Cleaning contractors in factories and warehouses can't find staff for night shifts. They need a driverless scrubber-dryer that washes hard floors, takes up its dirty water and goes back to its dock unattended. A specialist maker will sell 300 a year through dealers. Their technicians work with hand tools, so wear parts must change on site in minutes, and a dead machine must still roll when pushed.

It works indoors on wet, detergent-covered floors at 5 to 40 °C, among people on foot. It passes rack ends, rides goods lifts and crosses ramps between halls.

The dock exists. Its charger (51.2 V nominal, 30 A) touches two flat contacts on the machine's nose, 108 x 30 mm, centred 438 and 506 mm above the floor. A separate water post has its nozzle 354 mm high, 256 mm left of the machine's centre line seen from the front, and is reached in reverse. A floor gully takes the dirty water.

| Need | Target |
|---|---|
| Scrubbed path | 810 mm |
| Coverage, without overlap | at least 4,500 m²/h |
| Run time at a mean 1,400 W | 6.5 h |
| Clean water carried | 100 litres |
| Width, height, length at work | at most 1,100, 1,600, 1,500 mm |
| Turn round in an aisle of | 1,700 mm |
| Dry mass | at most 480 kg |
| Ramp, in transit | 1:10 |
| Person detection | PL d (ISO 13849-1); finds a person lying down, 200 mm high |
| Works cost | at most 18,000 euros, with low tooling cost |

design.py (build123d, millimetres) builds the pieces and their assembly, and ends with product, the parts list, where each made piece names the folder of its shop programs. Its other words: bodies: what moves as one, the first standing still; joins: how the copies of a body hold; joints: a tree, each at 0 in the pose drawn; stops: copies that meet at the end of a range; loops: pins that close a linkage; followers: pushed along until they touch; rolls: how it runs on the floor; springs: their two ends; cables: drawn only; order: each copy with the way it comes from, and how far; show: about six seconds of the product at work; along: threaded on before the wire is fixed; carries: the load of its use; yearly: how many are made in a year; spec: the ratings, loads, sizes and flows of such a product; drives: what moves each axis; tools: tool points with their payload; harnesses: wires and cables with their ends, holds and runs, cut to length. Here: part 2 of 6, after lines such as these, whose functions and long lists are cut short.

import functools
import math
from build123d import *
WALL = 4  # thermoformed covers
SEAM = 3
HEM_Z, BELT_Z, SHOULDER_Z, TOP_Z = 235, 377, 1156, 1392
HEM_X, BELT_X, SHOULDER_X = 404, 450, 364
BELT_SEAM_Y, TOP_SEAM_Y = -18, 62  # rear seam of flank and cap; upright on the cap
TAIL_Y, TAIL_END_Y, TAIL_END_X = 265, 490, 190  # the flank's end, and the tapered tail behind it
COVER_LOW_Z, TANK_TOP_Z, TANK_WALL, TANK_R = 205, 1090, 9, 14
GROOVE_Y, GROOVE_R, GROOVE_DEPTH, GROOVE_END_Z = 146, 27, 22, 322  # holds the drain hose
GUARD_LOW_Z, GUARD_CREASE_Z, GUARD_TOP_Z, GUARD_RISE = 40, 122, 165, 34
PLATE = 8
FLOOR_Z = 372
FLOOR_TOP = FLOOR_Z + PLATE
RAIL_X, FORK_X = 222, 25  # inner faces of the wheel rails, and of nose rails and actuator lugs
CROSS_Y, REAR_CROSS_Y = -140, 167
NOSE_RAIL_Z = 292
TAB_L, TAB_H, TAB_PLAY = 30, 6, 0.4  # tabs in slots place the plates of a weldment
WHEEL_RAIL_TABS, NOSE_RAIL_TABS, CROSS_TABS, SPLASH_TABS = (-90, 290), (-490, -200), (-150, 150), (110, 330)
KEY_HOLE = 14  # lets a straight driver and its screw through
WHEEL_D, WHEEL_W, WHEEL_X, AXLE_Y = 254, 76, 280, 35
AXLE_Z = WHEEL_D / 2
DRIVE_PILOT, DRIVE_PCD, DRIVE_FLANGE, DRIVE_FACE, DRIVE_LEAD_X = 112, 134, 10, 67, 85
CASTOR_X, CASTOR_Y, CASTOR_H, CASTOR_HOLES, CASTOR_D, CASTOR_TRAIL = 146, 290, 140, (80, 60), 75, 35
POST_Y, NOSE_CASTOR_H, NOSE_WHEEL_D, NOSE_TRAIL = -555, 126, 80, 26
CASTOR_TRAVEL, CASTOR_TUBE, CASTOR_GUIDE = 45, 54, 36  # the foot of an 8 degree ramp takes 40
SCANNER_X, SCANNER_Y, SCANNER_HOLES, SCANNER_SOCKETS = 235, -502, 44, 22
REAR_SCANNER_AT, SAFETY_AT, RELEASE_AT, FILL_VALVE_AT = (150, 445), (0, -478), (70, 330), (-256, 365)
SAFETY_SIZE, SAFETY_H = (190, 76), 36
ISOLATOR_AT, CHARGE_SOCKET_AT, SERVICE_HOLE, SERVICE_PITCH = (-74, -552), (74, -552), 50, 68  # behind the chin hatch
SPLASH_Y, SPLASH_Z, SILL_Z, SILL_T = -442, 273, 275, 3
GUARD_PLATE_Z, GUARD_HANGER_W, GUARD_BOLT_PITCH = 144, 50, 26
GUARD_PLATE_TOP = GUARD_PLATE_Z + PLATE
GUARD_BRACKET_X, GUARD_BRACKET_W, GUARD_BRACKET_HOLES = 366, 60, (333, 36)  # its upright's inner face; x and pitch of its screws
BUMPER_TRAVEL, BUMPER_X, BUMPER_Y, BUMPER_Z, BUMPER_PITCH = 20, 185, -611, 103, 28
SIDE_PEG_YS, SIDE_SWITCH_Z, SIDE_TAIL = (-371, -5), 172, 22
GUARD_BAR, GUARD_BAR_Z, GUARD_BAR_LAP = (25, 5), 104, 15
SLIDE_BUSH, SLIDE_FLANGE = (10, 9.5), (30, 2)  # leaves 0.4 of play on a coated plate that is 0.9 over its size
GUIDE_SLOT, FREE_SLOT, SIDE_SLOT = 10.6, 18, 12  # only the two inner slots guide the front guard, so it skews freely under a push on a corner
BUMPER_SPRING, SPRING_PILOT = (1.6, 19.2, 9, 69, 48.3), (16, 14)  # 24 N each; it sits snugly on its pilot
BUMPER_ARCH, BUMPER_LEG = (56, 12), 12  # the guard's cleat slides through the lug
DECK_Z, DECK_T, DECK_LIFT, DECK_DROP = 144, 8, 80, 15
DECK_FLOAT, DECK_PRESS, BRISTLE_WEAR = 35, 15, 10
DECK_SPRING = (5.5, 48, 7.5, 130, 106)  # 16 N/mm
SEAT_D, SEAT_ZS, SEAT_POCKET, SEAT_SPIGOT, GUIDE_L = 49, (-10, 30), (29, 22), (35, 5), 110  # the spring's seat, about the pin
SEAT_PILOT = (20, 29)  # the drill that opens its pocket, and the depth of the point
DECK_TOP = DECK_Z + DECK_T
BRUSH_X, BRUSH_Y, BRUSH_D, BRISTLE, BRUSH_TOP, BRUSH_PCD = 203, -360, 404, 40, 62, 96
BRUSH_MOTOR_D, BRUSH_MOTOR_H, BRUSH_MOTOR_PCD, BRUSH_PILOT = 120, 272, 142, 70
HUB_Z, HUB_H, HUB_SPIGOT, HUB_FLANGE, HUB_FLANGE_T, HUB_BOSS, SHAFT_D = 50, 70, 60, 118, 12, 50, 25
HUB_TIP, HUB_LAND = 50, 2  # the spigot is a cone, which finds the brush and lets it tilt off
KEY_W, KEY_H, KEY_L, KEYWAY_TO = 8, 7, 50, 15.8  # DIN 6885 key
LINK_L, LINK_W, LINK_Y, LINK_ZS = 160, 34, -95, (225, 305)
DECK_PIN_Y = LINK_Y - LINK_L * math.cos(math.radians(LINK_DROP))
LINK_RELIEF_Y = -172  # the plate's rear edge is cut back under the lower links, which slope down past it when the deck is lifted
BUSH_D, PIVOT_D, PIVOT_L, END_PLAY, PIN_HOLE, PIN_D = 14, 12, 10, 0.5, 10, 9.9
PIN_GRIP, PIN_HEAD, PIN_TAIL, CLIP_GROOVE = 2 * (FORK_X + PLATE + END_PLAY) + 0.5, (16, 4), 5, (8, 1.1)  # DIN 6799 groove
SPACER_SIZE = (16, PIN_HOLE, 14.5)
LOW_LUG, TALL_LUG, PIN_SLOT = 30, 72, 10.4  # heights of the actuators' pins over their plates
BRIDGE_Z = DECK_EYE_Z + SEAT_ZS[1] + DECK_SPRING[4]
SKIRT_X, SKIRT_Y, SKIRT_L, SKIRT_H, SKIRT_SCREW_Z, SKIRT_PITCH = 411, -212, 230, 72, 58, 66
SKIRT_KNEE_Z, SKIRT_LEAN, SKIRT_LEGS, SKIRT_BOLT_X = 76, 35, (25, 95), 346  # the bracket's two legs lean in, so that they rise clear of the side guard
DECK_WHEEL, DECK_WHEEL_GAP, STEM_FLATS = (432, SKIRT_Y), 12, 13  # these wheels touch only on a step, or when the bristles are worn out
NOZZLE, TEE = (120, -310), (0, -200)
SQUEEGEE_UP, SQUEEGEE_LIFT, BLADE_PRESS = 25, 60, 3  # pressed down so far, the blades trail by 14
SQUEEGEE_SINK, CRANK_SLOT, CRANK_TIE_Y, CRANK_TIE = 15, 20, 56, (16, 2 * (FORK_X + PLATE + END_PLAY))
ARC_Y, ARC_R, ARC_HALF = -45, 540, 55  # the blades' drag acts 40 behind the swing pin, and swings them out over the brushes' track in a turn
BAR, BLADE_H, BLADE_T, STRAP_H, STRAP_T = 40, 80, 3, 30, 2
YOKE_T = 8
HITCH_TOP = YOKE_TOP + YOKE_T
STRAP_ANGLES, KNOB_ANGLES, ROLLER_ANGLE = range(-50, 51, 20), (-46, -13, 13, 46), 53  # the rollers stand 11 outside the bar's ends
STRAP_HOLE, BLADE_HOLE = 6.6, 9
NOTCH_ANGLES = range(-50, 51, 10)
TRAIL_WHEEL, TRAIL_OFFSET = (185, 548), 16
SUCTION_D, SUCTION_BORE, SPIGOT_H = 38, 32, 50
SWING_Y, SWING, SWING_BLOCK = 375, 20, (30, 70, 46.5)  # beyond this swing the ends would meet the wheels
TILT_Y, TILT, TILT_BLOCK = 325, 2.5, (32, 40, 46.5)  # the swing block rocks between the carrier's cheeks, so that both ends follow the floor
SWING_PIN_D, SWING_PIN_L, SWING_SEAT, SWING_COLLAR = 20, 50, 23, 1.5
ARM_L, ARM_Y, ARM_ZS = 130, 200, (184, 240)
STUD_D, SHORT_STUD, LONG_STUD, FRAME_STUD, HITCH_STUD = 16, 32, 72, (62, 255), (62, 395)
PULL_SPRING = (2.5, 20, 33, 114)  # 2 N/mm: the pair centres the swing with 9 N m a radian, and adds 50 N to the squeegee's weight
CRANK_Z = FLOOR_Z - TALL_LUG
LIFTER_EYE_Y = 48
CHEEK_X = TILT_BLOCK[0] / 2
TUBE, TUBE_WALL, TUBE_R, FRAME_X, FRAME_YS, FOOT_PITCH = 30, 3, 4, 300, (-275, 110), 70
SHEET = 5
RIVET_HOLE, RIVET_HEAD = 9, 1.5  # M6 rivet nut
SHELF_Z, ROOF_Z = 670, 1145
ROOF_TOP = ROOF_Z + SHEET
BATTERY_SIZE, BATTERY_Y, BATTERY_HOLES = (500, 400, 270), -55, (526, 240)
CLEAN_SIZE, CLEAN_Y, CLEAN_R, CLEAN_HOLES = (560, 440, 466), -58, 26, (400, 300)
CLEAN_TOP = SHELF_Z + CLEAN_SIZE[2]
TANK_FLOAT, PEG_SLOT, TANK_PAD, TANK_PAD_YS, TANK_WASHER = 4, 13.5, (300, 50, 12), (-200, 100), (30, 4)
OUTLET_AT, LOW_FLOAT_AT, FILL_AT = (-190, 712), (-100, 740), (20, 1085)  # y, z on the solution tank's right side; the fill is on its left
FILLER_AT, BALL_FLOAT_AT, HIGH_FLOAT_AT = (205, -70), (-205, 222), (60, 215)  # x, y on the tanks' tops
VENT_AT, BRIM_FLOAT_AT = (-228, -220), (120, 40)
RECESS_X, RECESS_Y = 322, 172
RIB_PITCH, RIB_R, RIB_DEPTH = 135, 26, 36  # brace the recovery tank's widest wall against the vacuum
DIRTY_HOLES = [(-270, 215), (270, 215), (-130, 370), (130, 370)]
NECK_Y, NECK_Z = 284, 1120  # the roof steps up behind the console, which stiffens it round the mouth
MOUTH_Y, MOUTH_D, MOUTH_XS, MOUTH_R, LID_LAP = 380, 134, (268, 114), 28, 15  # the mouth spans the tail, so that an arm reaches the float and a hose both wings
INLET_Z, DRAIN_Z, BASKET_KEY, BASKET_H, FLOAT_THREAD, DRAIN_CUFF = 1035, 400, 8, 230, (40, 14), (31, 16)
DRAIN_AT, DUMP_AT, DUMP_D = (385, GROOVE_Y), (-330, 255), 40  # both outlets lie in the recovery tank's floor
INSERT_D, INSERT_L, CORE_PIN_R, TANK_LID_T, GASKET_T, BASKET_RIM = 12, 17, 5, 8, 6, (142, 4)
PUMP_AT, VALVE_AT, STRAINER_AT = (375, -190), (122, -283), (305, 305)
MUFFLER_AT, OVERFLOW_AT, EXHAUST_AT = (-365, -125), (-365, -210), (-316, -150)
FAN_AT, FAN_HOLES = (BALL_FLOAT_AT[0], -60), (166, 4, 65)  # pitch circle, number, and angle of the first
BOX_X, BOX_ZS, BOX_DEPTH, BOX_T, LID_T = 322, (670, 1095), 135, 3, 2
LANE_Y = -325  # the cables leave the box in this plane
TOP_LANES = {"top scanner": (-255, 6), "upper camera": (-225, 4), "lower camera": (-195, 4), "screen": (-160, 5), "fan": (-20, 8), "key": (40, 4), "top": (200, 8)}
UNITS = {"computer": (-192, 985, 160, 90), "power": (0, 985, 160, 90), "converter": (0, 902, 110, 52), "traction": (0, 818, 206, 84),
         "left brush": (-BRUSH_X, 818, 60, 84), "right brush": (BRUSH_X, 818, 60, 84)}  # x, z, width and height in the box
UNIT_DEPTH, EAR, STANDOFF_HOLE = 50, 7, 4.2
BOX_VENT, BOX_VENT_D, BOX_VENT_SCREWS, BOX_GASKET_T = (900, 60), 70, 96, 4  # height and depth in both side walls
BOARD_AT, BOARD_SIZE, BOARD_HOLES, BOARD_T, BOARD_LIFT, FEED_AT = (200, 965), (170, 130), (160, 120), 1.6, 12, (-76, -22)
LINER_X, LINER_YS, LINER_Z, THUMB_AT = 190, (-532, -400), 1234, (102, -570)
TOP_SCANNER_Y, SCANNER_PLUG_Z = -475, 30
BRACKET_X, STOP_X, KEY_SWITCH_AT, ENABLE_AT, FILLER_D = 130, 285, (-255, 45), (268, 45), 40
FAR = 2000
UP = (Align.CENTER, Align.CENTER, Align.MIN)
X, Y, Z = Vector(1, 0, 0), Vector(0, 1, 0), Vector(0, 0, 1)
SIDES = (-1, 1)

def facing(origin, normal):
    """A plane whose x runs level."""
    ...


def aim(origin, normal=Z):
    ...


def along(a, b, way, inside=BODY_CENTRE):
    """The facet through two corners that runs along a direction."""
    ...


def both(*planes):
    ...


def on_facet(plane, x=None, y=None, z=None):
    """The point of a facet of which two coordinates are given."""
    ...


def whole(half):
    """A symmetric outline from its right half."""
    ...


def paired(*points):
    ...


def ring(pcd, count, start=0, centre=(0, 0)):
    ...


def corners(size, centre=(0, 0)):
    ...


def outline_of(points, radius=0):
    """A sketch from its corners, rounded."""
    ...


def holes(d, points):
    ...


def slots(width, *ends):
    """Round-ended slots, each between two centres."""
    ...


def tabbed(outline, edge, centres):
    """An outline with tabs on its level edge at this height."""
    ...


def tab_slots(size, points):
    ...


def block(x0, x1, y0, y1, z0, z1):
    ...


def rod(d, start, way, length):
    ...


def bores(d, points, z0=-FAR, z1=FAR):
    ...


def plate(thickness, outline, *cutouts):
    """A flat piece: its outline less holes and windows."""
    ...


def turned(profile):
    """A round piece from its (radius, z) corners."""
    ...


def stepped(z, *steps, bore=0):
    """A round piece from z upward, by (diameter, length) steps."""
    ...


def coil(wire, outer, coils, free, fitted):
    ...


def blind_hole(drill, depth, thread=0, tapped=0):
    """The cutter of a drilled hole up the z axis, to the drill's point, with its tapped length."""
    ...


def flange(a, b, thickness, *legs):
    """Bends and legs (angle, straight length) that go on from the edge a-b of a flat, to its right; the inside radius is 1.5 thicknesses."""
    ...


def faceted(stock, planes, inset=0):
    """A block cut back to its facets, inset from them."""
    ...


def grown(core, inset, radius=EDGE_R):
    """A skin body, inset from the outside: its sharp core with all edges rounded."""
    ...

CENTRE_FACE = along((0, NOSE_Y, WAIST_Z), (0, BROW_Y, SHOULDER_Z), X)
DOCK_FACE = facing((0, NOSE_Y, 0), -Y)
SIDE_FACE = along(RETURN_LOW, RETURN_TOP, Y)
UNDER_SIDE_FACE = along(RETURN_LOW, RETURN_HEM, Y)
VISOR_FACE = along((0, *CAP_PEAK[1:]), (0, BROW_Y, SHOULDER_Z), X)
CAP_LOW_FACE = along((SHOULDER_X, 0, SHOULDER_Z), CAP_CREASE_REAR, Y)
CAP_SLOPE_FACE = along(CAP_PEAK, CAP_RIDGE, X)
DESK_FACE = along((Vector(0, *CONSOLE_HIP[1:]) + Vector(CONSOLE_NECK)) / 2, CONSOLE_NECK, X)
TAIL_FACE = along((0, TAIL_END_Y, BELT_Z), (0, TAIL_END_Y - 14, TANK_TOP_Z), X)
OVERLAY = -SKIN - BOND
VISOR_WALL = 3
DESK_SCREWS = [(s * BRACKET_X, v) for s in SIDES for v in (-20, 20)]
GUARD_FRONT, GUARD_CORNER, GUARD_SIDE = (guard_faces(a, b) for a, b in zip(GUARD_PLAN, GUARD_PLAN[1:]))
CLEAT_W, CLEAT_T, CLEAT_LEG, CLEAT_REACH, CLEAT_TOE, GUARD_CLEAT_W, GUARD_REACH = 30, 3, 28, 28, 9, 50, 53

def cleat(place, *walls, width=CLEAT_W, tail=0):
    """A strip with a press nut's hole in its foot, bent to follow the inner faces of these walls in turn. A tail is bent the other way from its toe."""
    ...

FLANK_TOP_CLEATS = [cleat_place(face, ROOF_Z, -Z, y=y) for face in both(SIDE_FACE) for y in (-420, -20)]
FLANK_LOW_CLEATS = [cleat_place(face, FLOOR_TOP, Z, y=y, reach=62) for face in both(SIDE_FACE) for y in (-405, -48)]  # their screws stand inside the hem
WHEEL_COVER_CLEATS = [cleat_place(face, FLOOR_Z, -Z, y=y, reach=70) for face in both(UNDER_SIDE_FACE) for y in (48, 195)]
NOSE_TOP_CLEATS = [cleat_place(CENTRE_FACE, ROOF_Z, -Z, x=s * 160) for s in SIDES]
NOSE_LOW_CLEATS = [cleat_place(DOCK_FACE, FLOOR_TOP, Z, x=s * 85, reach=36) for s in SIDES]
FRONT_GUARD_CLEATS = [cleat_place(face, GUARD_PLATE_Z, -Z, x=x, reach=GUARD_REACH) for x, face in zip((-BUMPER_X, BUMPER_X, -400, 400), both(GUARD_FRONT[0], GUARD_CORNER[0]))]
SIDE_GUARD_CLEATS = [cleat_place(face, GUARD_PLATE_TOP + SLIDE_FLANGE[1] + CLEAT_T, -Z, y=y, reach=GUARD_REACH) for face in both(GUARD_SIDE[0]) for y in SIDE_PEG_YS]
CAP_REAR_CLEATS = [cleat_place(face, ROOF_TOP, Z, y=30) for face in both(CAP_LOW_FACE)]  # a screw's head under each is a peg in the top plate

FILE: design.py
CAP_FRONT_CLEATS = [Plane((*p, LINER_Z), x_dir=-Y, z_dir=Z).location for p in paired(THUMB_AT)]
CLEATS = {"Guard cleat": FRONT_GUARD_CLEATS, "Side guard cleat": SIDE_GUARD_CLEATS, "Nose top cleat": NOSE_TOP_CLEATS, "Nose low cleat": NOSE_LOW_CLEATS,
          "Flank top cleat": FLANK_TOP_CLEATS, "Flank low cleat": FLANK_LOW_CLEATS, "Cap front cleat": CAP_FRONT_CLEATS, "Cap rear cleat": CAP_REAR_CLEATS}
CLEAT_NUT_SEATS = {piece: [at * (Rot(180, 0, 0) if piece == "Side guard cleat" else Pos(0, 0, CLEAT_T)) for at in places] for piece, places in CLEATS.items()}


def make_flank_top_cleat():
    return cleat(FLANK_TOP_CLEATS[-1], SIDE_FACE.offset(-WALL))


def make_flank_low_cleat():
    return cleat(FLANK_LOW_CLEATS[-1], SIDE_FACE.offset(-WALL))


def make_wheel_cover_cleat():
    return cleat(WHEEL_COVER_CLEATS[-1], UNDER_SIDE_FACE.offset(-WALL))


def make_nose_top_cleat():
    return cleat(NOSE_TOP_CLEATS[0], CENTRE_FACE.offset(-WALL))


def make_nose_low_cleat():
    return cleat(NOSE_LOW_CLEATS[0], DOCK_FACE.offset(-WALL))


def make_guard_cleat():
    wall = GUARD_FRONT[0].offset(-WALL)
    return cleat(FRONT_GUARD_CLEATS[0], facing(on_facet(wall, x=0, z=GUARD_CREASE_Z - 2), Z - Y), wall, width=GUARD_CLEAT_W)


def make_side_guard_cleat():
    """Lies on the guard frame, with a peg under its foot; a spring and a switch bear on its tail."""
    wall = GUARD_SIDE[0].offset(-WALL)
    slant = facing(on_facet(wall, y=0, z=GUARD_CREASE_Z - 2), Z.rotate(Axis.Y, 66))
    return cleat(SIDE_GUARD_CLEATS[-1], slant, wall, width=GUARD_CLEAT_W, tail=SIDE_TAIL)


def make_cap_rear_cleat():
    return cleat(CAP_REAR_CLEATS[1], CAP_LOW_FACE.offset(-WALL))


def make_cap_front_cleat():
    return cleat(CAP_FRONT_CLEATS[0], VISOR_FACE.offset(OVERLAY - VISOR_WALL), CAP_SLOPE_FACE.offset(-WALL))


# ================================================================ chassis
FRAME_POSTS = [(s * FRAME_X, y) for y in FRAME_YS for s in SIDES]
FOOT_HOLES = [(x, y + s * FOOT_PITCH / 2) for x, y in FRAME_POSTS for s in SIDES]
BRUSH_AXES = paired((BRUSH_X, BRUSH_Y))
SCANNER_SCREWS = [(x + s * SCANNER_HOLES / 2, y) for x, y in paired((SCANNER_X, SCANNER_Y)) for s in SIDES]
PUMP_SCREWS = [(PUMP_AT[0], PUMP_AT[1] + s * 48) for s in SIDES] + [(VALVE_AT[0] + s * 26, VALVE_AT[1]) for s in SIDES]
TAIL_SCREWS = [(x + s * pitch / 2, y) for pitch, units in ((76, [STRAINER_AT, *paired(REAR_SCANNER_AT)]), (56, [RELEASE_AT, FILL_VALVE_AT])) for x, y in units for s in SIDES]
SERVICE_SCREWS = [(x, y + s * SERVICE_PITCH / 2) for x, y in (ISOLATOR_AT, CHARGE_SOCKET_AT) for s in SIDES]
SAFETY_SCREWS = paired((SAFETY_SIZE[0] / 2 + 8, SAFETY_AT[1]))
GUARD_BRACKET_SCREWS = paired(*((GUARD_BRACKET_HOLES[0], SIDE_PEG_YS[1] + s * GUARD_BRACKET_HOLES[1] / 2) for s in SIDES))
BUMPER_GROMMET, SIDE_GROMMET, GUARD_GROMMET, REAR_GROMMET, RAIL_GROMMET = (132, -462), (304, -384), (105, -560), (-350, -290), (215, 335)
HOSE_GROMMETS = [(300, -135), (335, -95), (-300, FILL_AT[0])]
FLOOR_GROMMETS = [*paired((DRIVE_LEAD_X, LANE_Y)), (62, -280), *paired(BUMPER_GROMMET, SIDE_GROMMET), REAR_GROMMET, *HOSE_GROMMETS]
DECK_RAIL_H, DECK_RAIL_Y, DECK_RAIL_X, DECK_RAIL_WING = 52, -512, 240, (35, 105)  # the wing's angle and length
GUARD_HANGERS = [(FORK_X + PLATE, POST_Y),  # inner face and middle: against the nose rail, and against the splash plate
                 (DECK_RAIL_X + 1.5 * SHEET + DECK_RAIL_WING[1] * math.cos(math.radians(DECK_RAIL_WING[0])) - PLATE, SPLASH_Y + (SHEET + GUARD_HANGER_W) / 2)]
GUARD_BOLT_ZS = [GUARD_PLATE_TOP + (DECK_RAIL_H + s * GUARD_BOLT_PITCH) / 2 for s in SIDES]
CASTOR_SCREWS = [p for centre in paired((CASTOR_X, CASTOR_Y)) for p in corners(CASTOR_HOLES, centre)]
CROSS_GROMMETS = [*paired((DRIVE_LEAD_X, 305)), (55, 340)]
GROMMET_HOLE = 25


def spots(places):
    return [(p.position.X, p.position.Y) for p in places]


def make_floor_plate():
    outline = whole([(112, -626), (392, -458), (432, -420), (432, -30), (390, -30), (390, GROOVE_Y - 24), (360, GROOVE_Y - 24), (360, GROOVE_Y + 24),
                     (390, GROOVE_Y + 24), (390, 295), (180, 478)])
    actuator_way = outline_of(corners((48, 100), (0, BRUSH_Y - 20)), 8) + tab_slots((2 * (FORK_X + PLATE), TAB_L), [(0, BRUSH_Y)])
    lengthwise = paired(*((RAIL_X + PLATE / 2, y) for y in WHEEL_RAIL_TABS), *((FORK_X + PLATE / 2, y) for y in (*NOSE_RAIL_TABS, LIFTER_EYE_Y)),
                        *((x + PLATE / 2, y) for x, y in GUARD_HANGERS))
    return plate(PLATE, outline_of(outline, 8), holes(BRUSH_MOTOR_D + 22, [(x, y - 2) for x, y in BRUSH_AXES]), actuator_way,
                 tab_slots((PLATE, TAB_L), lengthwise), tab_slots((TAB_L, PLATE), [(x, y + PLATE / 2) for x in CROSS_TABS for y in (CROSS_Y, REAR_CROSS_Y)]),
                 tab_slots((TAB_L, PLATE), paired(*((x, SPLASH_Y + (PLATE - SHEET) / 2) for x in SPLASH_TABS))),
                 holes(8, FOOT_HOLES + GUARD_BRACKET_SCREWS + corners(BATTERY_HOLES, (0, BATTERY_Y))), holes(LIMITER_D + 2 * TANK_FLOAT, DIRTY_HOLES), holes(6, spots(WHEEL_COVER_CLEATS)),
                 holes(SERVICE_HOLE, [ISOLATOR_AT, CHARGE_SOCKET_AT]), holes(2 * KEY_HOLE, spots(FRONT_GUARD_CLEATS[2:])),
                 holes(5, PUMP_SCREWS + TAIL_SCREWS + SAFETY_SCREWS + SERVICE_SCREWS), holes(5.5, spots(FLANK_LOW_CLEATS + NOSE_LOW_CLEATS) + SCANNER_SCREWS),
                 slots(20, *([(x, y + s * SCANNER_SOCKETS / 2) for s in SIDES] for x, y in paired((SCANNER_X, SCANNER_Y)))), holes(20, [VALVE_AT]),
                 holes(GROMMET_HOLE, FLOOR_GROMMETS), holes(FILLER_D + 0.5, [MUFFLER_AT, OVERFLOW_AT]), holes(DUMP_D + 18 + 2 * TANK_FLOAT, [DUMP_AT]))


def make_wheel_rail():
    axle = (AXLE_Y, AXLE_Z)
    outline = [(CROSS_Y, FLOOR_Z), (CROSS_Y, 205), (-60, 140), (AXLE_Y - 62, 45), (AXLE_Y + 62, 45), (150, CASTOR_H), (CASTOR_Y + 10, CASTOR_H), (330, FLOOR_Z)]
    return plate(PLATE, tabbed(outline_of(outline, 4), FLOOR_Z, WHEEL_RAIL_TABS), holes(DRIVE_PILOT + 0.3, [axle]), holes(8, ring(DRIVE_PCD, 6, 0, axle)),
                 holes(GROMMET_HOLE, [RAIL_GROMMET]), holes(10, [(LINK_Y, z) for z in LINK_ZS]), holes(26, [(ARM_Y, z) for z in ARM_ZS]))  # the last let a driver through


def make_nose_rail():
    outline = [(POST_Y - 12, FLOOR_Z), (POST_Y - 12, 240), (POST_Y + 30, 240), (POST_Y + 110, NOSE_RAIL_Z), (CROSS_Y, NOSE_RAIL_Z), (CROSS_Y, FLOOR_Z)]
    return plate(PLATE, tabbed(outline_of(outline, 3), FLOOR_Z, NOSE_RAIL_TABS))


def make_cross_member():
    return plate(PLATE, tabbed(outline_of(whole([(RAIL_X, 250), (RAIL_X, FLOOR_Z)]), 3), FLOOR_Z, CROSS_TABS), holes(GROMMET_HOLE, CROSS_GROMMETS))


def make_rear_cross_member():
    return plate(PLATE, tabbed(outline_of(whole([(RAIL_X, CASTOR_H), (RAIL_X, FLOOR_Z)]), 3), FLOOR_Z, CROSS_TABS),
                 outline_of(corners((90, 90), (0, CRANK_Z)), 10), holes(90, paired((CASTOR_X, 270))))


def make_splash_plate():
    """Shields a corner scanner from the brushes' spray."""
    inner = FORK_X + PLATE
    return plate(SHEET, tabbed(outline_of([(inner, FLOOR_Z), (inner, SPLASH_Z), (370, SPLASH_Z), (395, FLOOR_Z)], 3), FLOOR_Z, SPLASH_TABS))


def make_window_sill():
    """The shelf that shows in a low window; it shields the scanner from below."""
    back = SPLASH_Y - SHEET / 2
    return plate(SILL_T, outline_of([(145, back), (145, -596), (320, -491), (320, back)], 3))


def make_castor_plate():
    """Cut back round the squeegee's links and springs, and at its corners for the swung bar."""
    back, behind_stud = CASTOR_Y + 44, FRAME_STUD[1] + 11
    outline = whole([(RAIL_X, REAR_CROSS_Y + PLATE), (RAIL_X, CASTOR_Y + 10), (CASTOR_X + 54, back), (CASTOR_X - 52, back), (CASTOR_X - 62, behind_stud),
                     (38, behind_stud), (38, ARM_Y + 42)])
    return plate(PLATE, outline_of(outline, 3), holes(8, CASTOR_SCREWS), holes(CASTOR_TUBE + 1, paired((CASTOR_X, CASTOR_Y))), holes(10, paired(FRAME_STUD)))


POST_THREAD = (16, 32, 44)  # M16, its depth and the drill's


def make_nose_post():
    d, depth, drilled = POST_THREAD
    with BuildPart() as post:
        Cylinder(FORK_X, FLOOR_Z - NOSE_CASTOR_H, align=UP)
        add(blind_hole(d - 2, drilled, d, depth), mode=Mode.SUBTRACT)
    return post.part


def actuator_lug(height):
    with BuildSketch() as lug:
        Polygon((-30, 0), (30, 0), (16, height + 17), (-16, height + 17), align=None)
        fillet(lug.vertices().group_by(Axis.Y)[-1], 12)
    return plate(PLATE, tabbed(lug.sketch, 0, [0]), holes(PIN_HOLE, [(0, height)]))


def make_tall_lug():
    return actuator_lug(TALL_LUG)


def make_low_lug():
    return actuator_lug(LOW_LUG)


def make_spring_tower():
    """The deck actuator's upper pin hangs in the foot of its slot."""
    height = BRIDGE_Z - FLOOR_TOP
    outline = tabbed(tabbed(outline_of(whole([(36, 0), (24, height)])), 0, [0]), height, [0])
    return plate(PLATE, outline, slots(PIN_SLOT, [(0, TALL_LUG + 0.2), (0, TALL_LUG + DECK_FLOAT - 0.2)]))


def make_spring_bridge():
    return plate(PLATE, outline_of(corners((86, 56)), 6), tab_slots((PLATE, TAB_L), paired((FORK_X + PLATE / 2, 0))), holes(PIVOT_D + 0.5, [(0, 0)]))


def make_spring_seat():
    """Sits over the actuator's eye, on its pin; z = 0 is the pin's axis."""
    low, high = SEAT_ZS
    with BuildPart() as seat:
        add(stepped(low, (SEAT_D, high - low), SEAT_SPIGOT, bore=10))
        add([rod(SEAT_POCKET[0], (0, 0, low), Z, SEAT_POCKET[1]), Pos(0, 0, low) * blind_hole(*SEAT_PILOT)], mode=Mode.SUBTRACT)
        add(rod(PIN_HOLE, (-SEAT_D, 0, 0), X, 2 * SEAT_D), mode=Mode.SUBTRACT)
    return seat.part


def make_deck_spring():
    return coil(*DECK_SPRING)


def make_arm_lug():
    y0, z0, z1 = REAR_CROSS_Y + PLATE, CASTOR_H + PLATE, ARM_ZS[1] + 20
    return plate(PLATE, outline_of([(y0, z0), (ARM_Y + 40, z0), (ARM_Y + 18, z1), (y0, z1)], 3), holes(10, [(ARM_Y, z) for z in ARM_ZS]))


# ================================================================ upper frame
FRAME_POST_L = ROOF_Z - FLOOR_TOP - 2 * PLATE
BOX_SCREWS = [(s * FRAME_X, z) for s in SIDES for z in (BOX_ZS[0] + 50, BOX_ZS[1] - 40)]
POST_HOLES = [z - FLOOR_TOP - PLATE for _, z in BOX_SCREWS[:2]]
LINER_SCREWS = [(s * (LINER_X + 18), y) for s in SIDES for y in (LINER_YS[0] + 22, LINER_YS[1] - 22)]
BRACKET_SCREWS = [(s * BRACKET_X, y) for s in SIDES for y in (95, 130)]
TOP_SCANNER_SCREWS = paired((67, TOP_SCANNER_Y))


def make_rear_post():
    with BuildPart() as post:
        with BuildSketch():
            RectangleRounded(TUBE, TUBE, TUBE_R)
            RectangleRounded(TUBE - 2 * TUBE_WALL, TUBE - 2 * TUBE_WALL, TUBE_R - TUBE_WALL, mode=Mode.SUBTRACT)
        extrude(amount=FRAME_POST_L)
    return post.part


def make_front_post():
    with BuildPart() as post:
        add(make_rear_post())
        add([rod(RIVET_HOLE, (0, 0, z), -Y, TUBE) for z in POST_HOLES], mode=Mode.SUBTRACT)
    return post.part


def make_post_foot():
    return plate(PLATE, outline_of(corners((TUBE + 4, FOOT_PITCH + 26)), 5), holes(9, [(0, k * FOOT_PITCH / 2) for k in (-1, 0, 1)]))  # the middle hole vents the post

def make_post_cap():
    """The top plate is screwed to these, so that the solution tank lifts out with its fittings."""
    return plate(PLATE, outline_of(corners((TUBE, TUBE)), TUBE_R), holes(8, [(0, 0)]))


def make_shelf():
    x, y0, y1 = FRAME_X - TUBE / 2 - 2.5 * SHEET, FRAME_YS[0] - TUBE / 2 + 2, CLEAN_Y + CLEAN_SIZE[1] / 2
    pegs = slots(PEG_SLOT, *([Vector(0, CLEAN_Y) + p + Vector(p).normalized() * s * TANK_FLOAT for s in SIDES] for p in corners(CLEAN_HOLES)))
    with BuildPart() as shelf:
        add(plate(SHEET, outline_of(whole([(x, y0), (x, y1)])), pegs))
        add(flange((x, y0), (x, y1), SHEET, (-90, 35)))
        add(flange((-x, y1), (-x, y0), SHEET, (-90, 35)))
    return shelf.part


def make_top_plate():
    half, (x, y) = [(212, -537), (280, -502), (346, -438), (346, 150)], VENT_AT
    hose_way = [(-346, EXHAUST_AT[1] + 28), (EXHAUST_AT[0] + 26, EXHAUST_AT[1] + 28), (EXHAUST_AT[0] + 26, y + 28), (x + 28, y + 28), (x + 28, y - 28), (-346, y - 28)]
    return plate(SHEET, outline_of([*whole(half)[:5], *hose_way, *whole(half)[5:]], 6), holes(9, FRAME_POSTS), holes(48, [BRIM_FLOAT_AT]),
                 holes(5.5, spots(FLANK_TOP_CLEATS + NOSE_TOP_CLEATS)), holes(9, spots(CAP_REAR_CLEATS)), slots(56, [FILLER_AT, (FILLER_AT[0], FILLER_AT[1] + 24)]),
                 holes(5, LINER_SCREWS + BRACKET_SCREWS + TOP_SCANNER_SCREWS + ring(*FAN_HOLES, FAN_AT)),
                 outline_of(corners((150, 36), (-215, LANE_Y)), 15), holes(36, [(TOP_LANES[k][0], LANE_Y) for k in ("fan", "key", "top")]))


def make_tank_pad():
    """Closed-cell foam, taped under the top plate; it holds the solution tank down on its pegs."""
    return plate(TANK_PAD[2], outline_of(corners(TANK_PAD), 5))


def make_slot_liner():
    """Drawn with the underside of its roof on z = 0."""
    bend, (y0, y1) = 2.5 * LID_T, LINER_YS
    x, drop = LINER_X - bend, LINER_Z - ROOF_TOP
    with BuildPart() as liner:
        add(plate(LID_T, outline_of(whole([(125, THUMB_AT[1] - 14), (150, y0), (x, y0), (x, y1)])), holes(5.5, paired(THUMB_AT)), holes(KEY_HOLE, spots(NOSE_TOP_CLEATS))))
        add(flange((x, y0), (x, y1), LID_T, (-90, drop - 2 * bend), (90, 26)))
        add(flange((-x, y1), (-x, y0), LID_T, (-90, drop - 2 * bend), (90, 26)))
        add(flange((x - 3, y1), (3 - x, y1), LID_T, (-90, drop - bend - 2)))
        add(bores(5.5, LINER_SCREWS), mode=Mode.SUBTRACT)
        add(rod(GROMMET_HOLE, (0, y1 - 10, LID_T + SCANNER_PLUG_Z - drop), Y, 30), mode=Mode.SUBTRACT)
    return liner.part


def make_console_bracket():
    """Drawn with its foot's underside on z = 0; the leg lies against the inside of the desk."""
    desk = Plane(Pos(0, 0, -ROOF_TOP) * DESK_FACE.offset(-WALL).location)
    angle = 180 - desk.z_dir.get_angle(Z)
    heel = on_facet(desk, x=0, z=0).Y - 2.5 * SHEET * math.tan(math.radians(angle / 2))
    with BuildPart() as bracket:
        add(plate(SHEET, outline_of(whole([(20, 80), (20, heel)])), holes(5.5, [(0, y) for _, y in BRACKET_SCREWS[:2]])))
        add(flange((20, heel), (-20, heel), SHEET, (angle, 72)))
        add([desk.location * bore for bore in bores(5, [(0, v) for _, v in DESK_SCREWS[:2]], -SHEET - 1, 1)], mode=Mode.SUBTRACT)
    return bracket.part


# ================================================================ guard frame
RAIL_TAB_X, RAIL_TAB_W = 148, 26
SIDE_PEG_X = SIDE_GUARD_CLEATS[-1].position.X
SIDE_LUG_X = SIDE_PEG_X - CLEAT_TOE - 2.5 * CLEAT_T - BUMPER_SPRING[4]
SIDE_SWING = round(math.degrees(math.asin((BUMPER_TRAVEL - 0.2) / (SIDE_PEG_YS[1] - SIDE_PEG_YS[0]))), 2)


def bush_slots(width, points, travel):
    """Slots in which slide bushes go from these points by `travel`, from one end to the other."""
    shy = travel.normalized() * (width - SLIDE_BUSH[0]) / 2
    return slots(width, *([Vector(p) + shy, Vector(p) + travel - shy] for p in points))


def make_guard_plate():
    """The front guard slides back in four slots, and each side guard's front peg inward in one."""
    end, front = SIDE_PEG_YS[0] + 34, spots(FRONT_GUARD_CLEATS)
    outline = whole([(100, -595), (140, -627), (226, -627), (426, -439), (426, end - 18), (382, end - 18), (364, end), (322, end), (322, -447), (DECK_RAIL_X, DECK_RAIL_Y + 7)])
    legs = paired(*((BUMPER_X + s * (BUMPER_ARCH[0] + BUMPER_LEG) / 2, BUMPER_Y + PLATE / 2) for s in SIDES))
    return plate(PLATE, outline_of(outline, 8), holes(2 * FORK_X + 6, [(0, POST_Y)]), tab_slots((BUMPER_LEG, PLATE), legs),
                 tab_slots((PLATE, TAB_L), paired((SIDE_LUG_X - PLATE / 2, SIDE_PEG_YS[0]))), tab_slots((RAIL_TAB_W, PLATE), paired((RAIL_TAB_X, DECK_RAIL_Y - 2 * SHEET + PLATE / 2))),
                 bush_slots(GUIDE_SLOT, front[:2], Y * BUMPER_TRAVEL), bush_slots(FREE_SLOT, front[2:], Y * BUMPER_TRAVEL),
                 *(bush_slots(SIDE_SLOT, [(s * SIDE_PEG_X, SIDE_PEG_YS[0])], X * -s * BUMPER_TRAVEL) for s in SIDES),
                 holes(KEY_HOLE, spots(FLANK_LOW_CLEATS[::2])), holes(GROMMET_HOLE, paired(GUARD_GROMMET)))


def make_guard_hanger():
    """Four of them are welded under the floor plate; the rails are bolted to them, and the guard plate stops on their ends."""
    outline = outline_of(whole([(GUARD_HANGER_W / 2, GUARD_PLATE_TOP), (GUARD_HANGER_W / 2, FLOOR_Z)]), 3)
    return plate(PLATE, tabbed(outline, FLOOR_Z, [0]), holes(8, [(0, z) for z in GUARD_BOLT_ZS]))


def make_guard_bracket():
    """Carries a side guard's rear peg in a reamed hole, and unscrews for a change of wheel. Drawn on its upright, whose inner face lies at z = 0."""
    half, bend = GUARD_BRACKET_W / 2, 2.5 * PLATE
    low, top = GUARD_PLATE_Z + bend, FLOOR_Z - bend
    with BuildPart() as bracket:
        add(plate(PLATE, outline_of(whole([(half, low), (half, top)]))))
        add(flange((half, top), (-half, top), PLATE, (-90, 36)))
        add(flange((-half, low), (half, low), PLATE, (90, 43)))
        add([rod(9, (s * GUARD_BRACKET_HOLES[1] / 2, top, GUARD_BRACKET_HOLES[0] - GUARD_BRACKET_X), Y, bend) for s in SIDES], mode=Mode.SUBTRACT)
        add(rod(SLIDE_BUSH[0], (0, low, SIDE_PEG_X - GUARD_BRACKET_X), -Y, bend), mode=Mode.SUBTRACT)
    return bracket.part


def make_guard_bar():
    """Ties a side guard's two cleats, so that the rear peg keeps its whole length upright."""
    with BuildPart() as bar:
        Box(*GUARD_BAR, SIDE_PEG_YS[1] - SIDE_PEG_YS[0] + 2 * GUARD_BAR_LAP, align=UP)
    return bar.part


def switch_holes(z):
    return holes(16.5, [(-BUMPER_PITCH / 2, z)]), holes(10, [(BUMPER_PITCH / 2, z)])


def make_bumper_lug():
    """Hangs under the guard plate astride a cleat, with a switch and a spring's pilot."""
    inner, outer, top = BUMPER_ARCH[0] / 2, BUMPER_ARCH[0] / 2 + BUMPER_LEG, GUARD_PLATE_Z + TAB_H
    outline = whole([(outer - 5, BUMPER_Z - 18), (outer + 5, GUARD_PLATE_Z), (outer, GUARD_PLATE_Z), (outer, top), (inner, top), (inner, GUARD_PLATE_Z - BUMPER_ARCH[1])])
    return plate(PLATE, outline_of(outline), *switch_holes(BUMPER_Z))


def make_side_lug():
    """Stands on the guard plate, with a side guard's switch and spring."""
    outline = outline_of(whole([(32, GUARD_PLATE_TOP), (32, SIDE_SWITCH_Z + 18)]), 3)
    return plate(PLATE, tabbed(outline, GUARD_PLATE_TOP, [0]), *switch_holes(SIDE_SWITCH_Z))


def make_bumper_spring():
    return coil(*BUMPER_SPRING)


def make_deck_rail():
    """The upstand round the deck's front. It stiffens the guard plate, and both its ends are bolted to hangers."""
    h, start, (angle, wing) = DECK_RAIL_H / 2, GUARD_HANGERS[0][0] + PLATE + 2.5 * SHEET, DECK_RAIL_WING
    with BuildPart() as rail:
        add(plate(SHEET, outline_of([(start, -h), (DECK_RAIL_X, -h), (DECK_RAIL_X, h), (start, h)]), holes(12, [(90, 0), (200, 0)]), holes(6, [(RAIL_TAB_X, 0)])))
        add(flange((DECK_RAIL_X, -h), (DECK_RAIL_X, h), SHEET, (-angle, wing), (angle - 90, 60)))
        add(flange((start, h), (start, -h), SHEET, (90, 70)))
        add(Pos(DECK_RAIL_X, 0) * Rot(0, angle, 0) * rod(12, (78, 0, -20), Z, 40), mode=Mode.SUBTRACT)
        add([rod(9, (x, s * GUARD_BOLT_PITCH / 2, DECK_RAIL_Y - y), X, 2 * PLATE) for x, y in GUARD_HANGERS for s in SIDES], mode=Mode.SUBTRACT)
    return rail.part


def make_rail_tab():
    """Stands in a slot of the guard plate; the rail is screwed to it for welding."""
    return plate(SHEET, outline_of(whole([(RAIL_TAB_W / 2, -TAB_H), (RAIL_TAB_W / 2, DECK_RAIL_H)]), 4), holes(6.6, [(0, DECK_RAIL_H / 2)]))


# ================================================================ deck
SKIRT_BOLTS = [(s * SKIRT_BOLT_X, SKIRT_Y + k * sum(SKIRT_LEGS) / 2) for s in SIDES for k in SIDES]
BRUSH_MOTOR_SCREWS = [p for centre in BRUSH_AXES for p in ring(BRUSH_MOTOR_PCD, 4, 45, centre)]
DECK_LUG_TAB = DECK_PIN_Y + 24


def make_deck_plate():
    y0, y1 = (SKIRT_Y + s * SKIRT_LEGS[1] for s in SIDES)
    outline = whole([(228, -472), (290, -428), (290, y0), (366, y0), (366, y1), (300, y1), (270, LINK_RELIEF_Y), (RAIL_X, LINK_RELIEF_Y), (200, -150)])
    return plate(DECK_T, outline_of(outline, 12), holes(BRUSH_PILOT + 0.3, BRUSH_AXES),
                 tab_slots((PLATE, TAB_L), paired((RAIL_X + PLATE / 2, DECK_LUG_TAB), (FORK_X + PLATE / 2, BRUSH_Y))),
                 holes(8, BRUSH_MOTOR_SCREWS), holes(6, [*SKIRT_BOLTS, TEE]), holes(10, paired(NOZZLE)))


def make_deck_lug():
    y, top = DECK_PIN_Y, LINK_ZS[1] - DECK_LIFT / 2 + 18
    outline = outline_of([(y - 22, DECK_TOP), (y + 70, DECK_TOP), (y + 18, top), (y - 18, top)], 4)
    return plate(PLATE, tabbed(outline, DECK_TOP, [DECK_LUG_TAB]), holes(10, [(y, z - DECK_LIFT / 2) for z in LINK_ZS]))


def link_plate(length):
    ends = [(0, 0), (length, 0)]
    return plate(PLATE, slots(LINK_W, ends), holes(BUSH_D, ends))


def make_deck_link():
    return link_plate(LINK_L)


PIN_PROFILE = [(0, PIN_HEAD[1]), (PIN_HEAD[0] / 2, PIN_HEAD[1]), (PIN_HEAD[0] / 2, 0), (PIN_D / 2, 0),
               (PIN_D / 2, 1 - PIN_GRIP - PIN_TAIL), (PIN_D / 2 - 1, -PIN_GRIP - PIN_TAIL), (0, -PIN_GRIP - PIN_TAIL)]


def make_clevis_pin():
    with BuildPart() as pin:
        add(turned(PIN_PROFILE))
        add(stepped(-PIN_GRIP - CLIP_GROOVE[1], (PIN_D + 2, CLIP_GROOVE[1]), bore=CLIP_GROOVE[0]), mode=Mode.SUBTRACT)
    return pin.part


def make_spacer():
    return stepped(0, SPACER_SIZE[::2], bore=SPACER_SIZE[1])


def make_brush_hub():
    seat = BRUSH_TOP - HUB_Z
    with BuildPart() as hub:
        Cone(HUB_TIP / 2, HUB_SPIGOT / 2, seat - HUB_LAND, align=UP)
        add(stepped(seat - HUB_LAND, (HUB_SPIGOT, HUB_LAND), (HUB_FLANGE, HUB_FLANGE_T), (HUB_BOSS, HUB_H - seat - HUB_FLANGE_T)))
        chamfer(hub.edges().group_by(Axis.Z)[-1], 1)
        Hole(SHAFT_D / 2)
        add(block(0, KEYWAY_TO, -KEY_W / 2, KEY_W / 2, 0, HUB_H), mode=Mode.SUBTRACT)
        add(bores(8, ring(BRUSH_PCD, 3)), mode=Mode.SUBTRACT)
    return hub.part


SKIRT_HOLES = [(k * SKIRT_PITCH, SKIRT_SCREW_Z) for k in (-1.5, -0.5, 0.5, 1.5)]


def make_skirt_bracket():
    """Drawn on its upright, whose outer face lies at z = SHEET. Two legs lean in to the deck; a lug between them takes the support castor's flatted stem."""
    half, top, (near, far) = SKIRT_L / 2, SKIRT_KNEE_Z, SKIRT_LEGS
    slant = (DECK_Z - top - 2.5 * SHEET) / math.cos(math.radians(SKIRT_LEAN))
    stem = holes(16.4, [(0, 0)]) & outline_of(corners((20, STEM_FLATS + 0.3)))
    with BuildPart() as bracket:
        add(plate(SHEET, outline_of(whole([(half, GUARD_LOW_Z + 4), (half, top)])), holes(5, SKIRT_HOLES)))
        for a, b in ((far, near), (-near, -far)):
            add(flange((a, top), (b, top), SHEET, (-SKIRT_LEAN, slant), (SKIRT_LEAN - 90, 44)))
            add(rod(6.6, ((a + b) / 2, DECK_Z, SKIRT_BOLT_X - SKIRT_X + SHEET), -Y, SHEET), mode=Mode.SUBTRACT)
        add(flange((near - SHEET, top), (SHEET - near, top), SHEET, (90, 26)))
        extrude(Plane((0, top, DECK_WHEEL[0] - SKIRT_X + SHEET), x_dir=X, z_dir=Y) * stem, amount=4 * SHEET, mode=Mode.SUBTRACT)
    return bracket.part


def make_side_skirt():
    return plate(BLADE_T, outline_of(whole([(SKIRT_L / 2, 1), (SKIRT_L / 2, SKIRT_H)]), 6), holes(5.5, SKIRT_HOLES))


def make_skirt_retainer():
    return plate(STRAP_T, outline_of(corners((SKIRT_L, 24), (0, SKIRT_SCREW_Z)), 4), holes(5.5, SKIRT_HOLES))


# ================================================================ squeegee
def on_arc(angle, radius=ARC_R):
    return radius * math.sin(math.radians(angle)), ARC_Y + radius * math.cos(math.radians(angle))


def radial(angle):
    return Y.rotate(Axis.Z, -angle)


def arc_band(inner, thickness, z0, z1, hole):
    """A band bent round the squeegee's centre, with this hole for each strap bolt."""
    with BuildPart() as band:
        with BuildSketch(Plane((0, 0, 0), x_dir=radial(ARC_HALF), z_dir=radial(ARC_HALF).cross(Z))):
            add(outline_of([(inner, z0), (inner + thickness, z0), (inner + thickness, z1), (inner, z1)]))
        revolve(axis=Axis.Z, revolution_arc=2 * ARC_HALF)
        for a in STRAP_ANGLES:
            extrude(aim(radial(a) * (inner - 2), radial(a)) * hole, amount=thickness + 4, mode=Mode.SUBTRACT)
    return band.part


BAR_IN, BAR_OUT = ARC_R - BAR / 2, ARC_R + BAR / 2
BAR_TAPS = [(8, 6.8, 24, 30, radial(a) * ARC_R + Z * BAR / 2, -Z) for a in KNOB_ANGLES]  # thread, drill, their depths, mouth, way
BOLT_HOLE, NECK_HOLE, RUBBER_HOLE = holes(STRAP_HOLE, [(0, 0)]), outline_of(corners((STRAP_HOLE, STRAP_HOLE))), holes(BLADE_HOLE, [(0, 0)])
BAR_POCKETS = [radial(s * ROLLER_ANGLE) * ARC_R + Z * BAR / 2 for s in SIDES]  # clear the rollers' nuts
BAR_POCKET, BLADE_NOTCH = (22, 10), (8, 10)


def make_squeegee_bar():
    with BuildPart() as bar:
        add(arc_band(BAR_IN, BAR, -BAR / 2, BAR / 2, BOLT_HOLE))
        add(bores(SUCTION_BORE, [(0, ARC_R)]), mode=Mode.SUBTRACT)
        add([rod(BAR_POCKET[0], at, -Z, BAR_POCKET[1]) for at in BAR_POCKETS], mode=Mode.SUBTRACT)
        add([aim(at, way) * blind_hole(drill, drilled, d, depth) for d, drill, depth, drilled, at, way in BAR_TAPS], mode=Mode.SUBTRACT)
    return bar.part


def make_front_blade():
    width, height = BLADE_NOTCH
    low = BAR / 2 - BLADE_H
    with BuildPart() as blade:
        add(arc_band(BAR_IN - BLADE_T, BLADE_T, low, BAR / 2, RUBBER_HOLE))
        add([Rot(0, 0, a) * block(-width / 2, width / 2, BAR_IN - 10, BAR_OUT, low, low + height) for a in NOTCH_ANGLES], mode=Mode.SUBTRACT)
    return blade.part


def make_rear_blade():
    return arc_band(BAR_OUT, BLADE_T, BAR / 2 - BLADE_H, BAR / 2, RUBBER_HOLE)


def make_end_flap():
    """Closes the channel between the blades, so that the air is drawn along the floor."""
    return plate(BLADE_T, outline_of(whole([(BAR / 2 + BLADE_T, BAR / 2 - BLADE_H + 2 * BLADE_PRESS), (BAR / 2 + BLADE_T, BAR / 2)]), 2))


def make_front_strap():
    return arc_band(BAR_IN - BLADE_T - STRAP_T, STRAP_T, -STRAP_H / 2, STRAP_H / 2, NECK_HOLE)


def make_rear_strap():
    return arc_band(BAR_OUT + BLADE_T, STRAP_T, -STRAP_H / 2, STRAP_H / 2, BOLT_HOLE)


STOP_SPOT = Vector(CHEEK_X + PLATE + 6.5, -36).rotate(Axis.Z, SWING) + (0, SWING_Y)  # a screw's head meets the carrier here
SWING_STOPS = paired((STOP_SPOT.X, STOP_SPOT.Y))
HITCH_KNOBS = [on_arc(a) for a in KNOB_ANGLES[1:3]]
PULL_ENDS = [(Vector(s * FRAME_STUD[0], FRAME_STUD[1], CASTOR_H - SHORT_STUD), Vector(s * HITCH_STUD[0], HITCH_STUD[1], HITCH_TOP + LONG_STUD)) for s in SIDES]
PULL_HOOK = 6  # from a stud's axis to the spring's end
PULL_L = round((PULL_ENDS[0][1] - PULL_ENDS[0][0]).length - 2 * PULL_HOOK)


def make_yoke():
    with BuildSketch() as outline:
        SlotArc(Edge.make_three_point_arc(on_arc(-ROLLER_ANGLE), on_arc(0), on_arc(ROLLER_ANGLE)), BAR)
        with Locations(*paired((TRAIL_WHEEL[0], TRAIL_WHEEL[1] - 40))):
            SlotCenterToCenter(80, 36, 90)
    return plate(YOKE_T, outline.sketch, holes(SUCTION_BORE, [on_arc(0)]), holes(9, [on_arc(a) for a in KNOB_ANGLES]),
                 holes(12, paired(TRAIL_WHEEL)), holes(10, paired(on_arc(ROLLER_ANGLE))))


def make_hitch():
    """The inner knobs clamp the yoke under two slots that are open to the rear: a snagged squeegee slips out of them, and one turn frees it for rinsing."""
    x, y = HITCH_KNOBS[1]
    outline = whole([(52, SWING_Y - 38), (x + 22, y - 14), (x + 22, y + 14), (46, y + 14), (24, y - 20)])
    return plate(YOKE_T, outline_of(outline, 6), slots(9, *([p, (p[0], p[1] + 30)] for p in HITCH_KNOBS)),
                 holes(8, SWING_STOPS), holes(10, paired(HITCH_STUD)), holes(16, [(0, SWING_Y)]))


def make_squeegee_spring():
    return coil(*PULL_SPRING, PULL_L)


def make_suction_spigot():
    return stepped(0, (SUCTION_D, SPIGOT_H), bore=SUCTION_BORE)  # takes a 38 mm hose cuff


TILT_THREAD = (16, 25, 34)  # M16, its depth and the drill's


def make_swing_block():
    """Drawn on the swing pin's axis."""
    (w, length, h), (d, depth, drilled), front = SWING_BLOCK, TILT_THREAD, TILT_Y - SWING_Y
    with BuildPart() as part:
        add(block(-w / 2, w / 2, front, front + length, 0, h))
        Hole(SWING_SEAT / 2)
        add(aim((0, front, h / 2), Y) * blind_hole(d - 2, drilled, d, depth), mode=Mode.SUBTRACT)
    return part.part


def make_tilt_block():
    with BuildPart() as part:
        Box(*TILT_BLOCK, align=UP)
        Hole(SWING_SEAT / 2)
    return part.part


def make_carrier_cheek():
    y, z0, front = ARM_Y + ARM_L, HITCH_TOP + 2, TILT_Y - 42
    outline = [(front, z0), (SWING_Y - 8, z0), (SWING_Y - 8, z0 + 52), (y + 18, ARM_ZS[1] + 18), (y - 18, ARM_ZS[1] + 18), (front, z0 + 52)]
    return plate(PLATE, outline_of(outline, 5), holes(10, [(y, z) for z in ARM_ZS]))


def make_squeegee_link():
    return link_plate(ARM_L)


def make_bell_crank():
    top, r = CRANK_Z - ARM_ZS[1], LINK_W / 2
    outline = [(-r, -r), (ARM_L + r, -r), (ARM_L + r, r), (CRANK_SLOT + r, r), (CRANK_SLOT + r, top + r), (-r, top + r)]
    return plate(PLATE, outline_of(outline, r - 1), holes(BUSH_D, [(0, 0), (ARM_L, 0)]), holes(CRANK_TIE[0] + 0.3, [(CRANK_TIE_Y, 0)]),
                 slots(PIN_SLOT, [(0.2, top), (CRANK_SLOT - 0.2, top)]))


def make_crank_tie():
    """Welded into both cranks, so that they turn as one."""
    return stepped(0, CRANK_TIE)


# ================================================================ tanks
GROOVE_WAY = Vector(SHOULDER_X - BELT_X, 0, SHOULDER_Z - BELT_Z).normalized()
GROOVE = Plane(on_facet(SIDE_FACE.offset(GROOVE_R - GROOVE_DEPTH), y=GROOVE_Y, z=DRAIN_Z), x_dir=SIDE_FACE.z_dir, z_dir=GROOVE_WAY)
HOSE_L, HOSE_X, HOSE_CLIP_L, HOLDER_GRIP, LIMITER_D = 612, -11.5, 70, 10, 11
HOLDER_FOOT = aim((-GROOVE_R, 0, HOSE_CLIP_L / 2), X)
HOLDER = GROOVE.offset(HOSE_L).location
INLET_FACE = facing(on_facet(TAIL_FACE, x=0, z=INLET_Z), TAIL_FACE.z_dir)


@functools.cache
def dirty_core():
    """The recovery tank stands on the floor plate and wraps round the upper frame; its outer walls are the robot's."""
    corner, inside = Vector(BELT_X, TAIL_Y, BELT_Z), (0, 200, 700)
    taper = Vector(TAIL_END_X - BELT_X, TAIL_END_Y - TAIL_Y, 0)
    planes = [TAIL_FACE, along((0, BELT_SEAM_Y + SEAM, BELT_Z), (0, TOP_SEAM_Y + SEAM, SHOULDER_Z), X, inside), Plane.XY.offset(NECK_Z), -Plane.XY.offset(FLOOR_TOP),
              *both(SIDE_FACE, along(corner, (SHOULDER_X, TAIL_Y, SHOULDER_Z), taper))]
    with BuildPart() as tank:
        add(faceted(block(-FAR, FAR, -FAR, FAR, 0, FAR), planes, TANK_R))
        step = [(-FAR, TANK_TOP_Z - TANK_R), (NECK_Y + TANK_R, TANK_TOP_Z - TANK_R), (NECK_Y + TANK_R, FAR), (-FAR, FAR)]
        extrude(Plane.YZ * outline_of(step, TANK_R + 8), amount=FAR, both=True, mode=Mode.SUBTRACT)
        extrude(outline_of(whole([(RECESS_X + TANK_R, -300), (RECESS_X + TANK_R, RECESS_Y + TANK_R)]), TANK_R + 8), amount=TOP_Z, mode=Mode.SUBTRACT)
        add(Solid.make_cylinder(GROOVE_R + TANK_R, 1000, GROOVE.offset(-200)), mode=Mode.SUBTRACT)  # open at the top for the mould
        add(bores(2 * (RIB_R + TANK_R), [(k * RIB_PITCH, RECESS_Y + RIB_DEPTH - RIB_R) for k in (-1, 0, 1)]), mode=Mode.SUBTRACT)
    return tank.part


def insert_bosses(points, z, inset):
    """Pins in the mould core the inserts' holes, and the wall closes over them: what they take from a tank's body.
    The inserts are heat-set into these blind bosses rather than moulded in."""
    wall = 1.03 * inset  # it builds up on the hot pins
    with BuildPart() as boss:
        Cylinder(INSERT_D / 2 + wall, INSERT_L + CORE_PIN_R + wall, align=UP)
        fillet(boss.edges().sort_by(Axis.Z)[-1], CORE_PIN_R + wall)
        if inset:
            Cylinder(INSERT_D + wall, inset, align=UP)
            fillet(boss.edges().filter_by(GeomType.CIRCLE).group_by(Axis.Z)[1].sort_by(SortBy.RADIUS)[0], 3)
    return [Pos(*p, z) * boss.part for p in points]


def dirty_body(inset):
    return grown(dirty_core, inset, TANK_R) - insert_bosses(DIRTY_HOLES, FLOOR_TOP, inset)


DIRTY_PORTS = [(BASKET_KEY, (0, MOUTH_Y - MOUTH_D / 2, NECK_Z), -Z), (50, (*BALL_FLOAT_AT, TANK_TOP_Z), -Z),
               (22, (*HIGH_FLOAT_AT, TANK_TOP_Z), -Z), (SUCTION_D, INLET_FACE.origin, -INLET_FACE.z_dir), (25, (*DRAIN_AT, FLOOR_TOP), Z), (DUMP_D, (*DUMP_AT, FLOOR_TOP), Z),
               (INSERT_D, GROOVE.from_local_coords((-GROOVE_R, 0, HOSE_L + HOSE_CLIP_L / 2)), -GROOVE.x_dir)]  # diameter, mouth, way in
CLEAN_X, CLEAN_INSERTS = CLEAN_SIZE[0] / 2, corners(CLEAN_HOLES, (0, CLEAN_Y))
CLEAN_PORTS = [(16, (CLEAN_X, *OUTLET_AT), -X), (16, (-CLEAN_X, *FILL_AT), X), (22, (CLEAN_X, *LOW_FLOAT_AT), -X), (22, (*BRIM_FLOAT_AT, CLEAN_TOP), -Z),
               *((32, (*p, CLEAN_TOP), -Z) for p in (FILLER_AT, VENT_AT))]
PORT_LEAD, PORT_DEPTH = 5, TANK_WALL + 7


def tank(body, ports):
    with BuildPart() as part:
        add(body(0))
        add([rod(d, Vector(at) - way * PORT_LEAD, way, PORT_DEPTH) for d, at, way in ports], mode=Mode.SUBTRACT)
        add(body(TANK_WALL), mode=Mode.SUBTRACT)
    return part.part


def mouth_outline(margin=0):
    """The recovery tank's mouth, about its middle."""
    outline = outline_of(whole([(MOUTH_XS[0], -MOUTH_D / 2), (MOUTH_XS[1], MOUTH_D / 2)]), MOUTH_R)
    return offset(outline, margin) if margin else outline

def make_recovery_tank():
    with BuildPart() as part:
        add(tank(dirty_body, DIRTY_PORTS))
        extrude(Pos(0, MOUTH_Y, NECK_Z) * mouth_outline(), amount=TANK_WALL + 1, dir=-Z, mode=Mode.SUBTRACT)
    return part.part


def clean_body(inset):
    """The solution tank, with two upright ribs in its front and rear walls."""
    with BuildPart() as body:
        with Locations((0, CLEAN_Y, SHELF_Z + CLEAN_SIZE[2] / 2)):
            Box(*(v - 2 * inset for v in CLEAN_SIZE))
        fillet(body.edges(), CLEAN_R - inset)
        add(bores(2 * (40 + inset), corners((190, CLEAN_SIZE[1] + 56), (0, CLEAN_Y))), mode=Mode.SUBTRACT)
        add(insert_bosses(CLEAN_INSERTS, SHELF_Z, inset), mode=Mode.SUBTRACT)
    return body.part


def make_solution_tank():
    return tank(clean_body, CLEAN_PORTS)


def make_tank_lid():
    return plate(TANK_LID_T, mouth_outline(LID_LAP), holes(9, [(0, 0)]))  # clear, so that the basket shows


def make_lid_gasket():
    """Closed-cell nitrile foam. The basket's rim centres it, and stops the lid when the vacuum has squeezed it by a third."""
    return plate(GASKET_T, mouth_outline(LID_LAP), outline_of(corners((BASKET_RIM[0] + 1, BASKET_RIM[0] + 1)), 6))


def make_hose_holder():
    """Closes the top of the groove and holds the drain hose's cap; drawn on the groove's axis."""
    with BuildPart() as clip:
        Cylinder(GROOVE_R - 0.4, HOSE_CLIP_L, align=UP)
        split(bisect_by=Plane.YZ.offset(GROOVE_DEPTH - GROOVE_R), keep=Keep.BOTTOM)
        add(HOLDER_FOOT * stepped(-1, (LIMITER_D + 0.1, HOLDER_GRIP + 1), (14, GROOVE_DEPTH)), mode=Mode.SUBTRACT)  # for its M8 screw
        add(bores(8.4, [(HOSE_X, 0)], 0, 12), mode=Mode.SUBTRACT)
    return clip.part


# ================================================================ electronics box
BOX_FACE = facing((0, FRAME_YS[0] - TUBE / 2 - RIVET_HEAD, 0), -Y)
UNIT_SCREWS = [(x + s * (w / 2 + EAR), z) for x, z, w, h in UNITS.values() for s in SIDES]
BOARD_MOUNTS = [(k * BOARD_HOLES[0] / 2, s * BOARD_HOLES[1] / 2) for k in (-1, 0, 1) for s in SIDES]
BOARD_SCREWS = [(BOARD_AT[0] + x, BOARD_AT[1] + y) for x, y in BOARD_MOUNTS]
LID_SCREW_ZS, LID_SCREW_DEPTH = (BOX_ZS[0] + 60, BOX_ZS[1] - 60), BOX_DEPTH - 16
LANE_DEPTH = BOX_FACE.origin.Y - LANE_Y
ENTRY_SLOT = (596, 30)
BOX_RIM = BOX_DEPTH - 2.5  # the lid squeezes its gasket by 1.5
VENT_SCREW_ZS = [BOX_VENT[0] + s * BOX_VENT_SCREWS / 2 for s in SIDES]
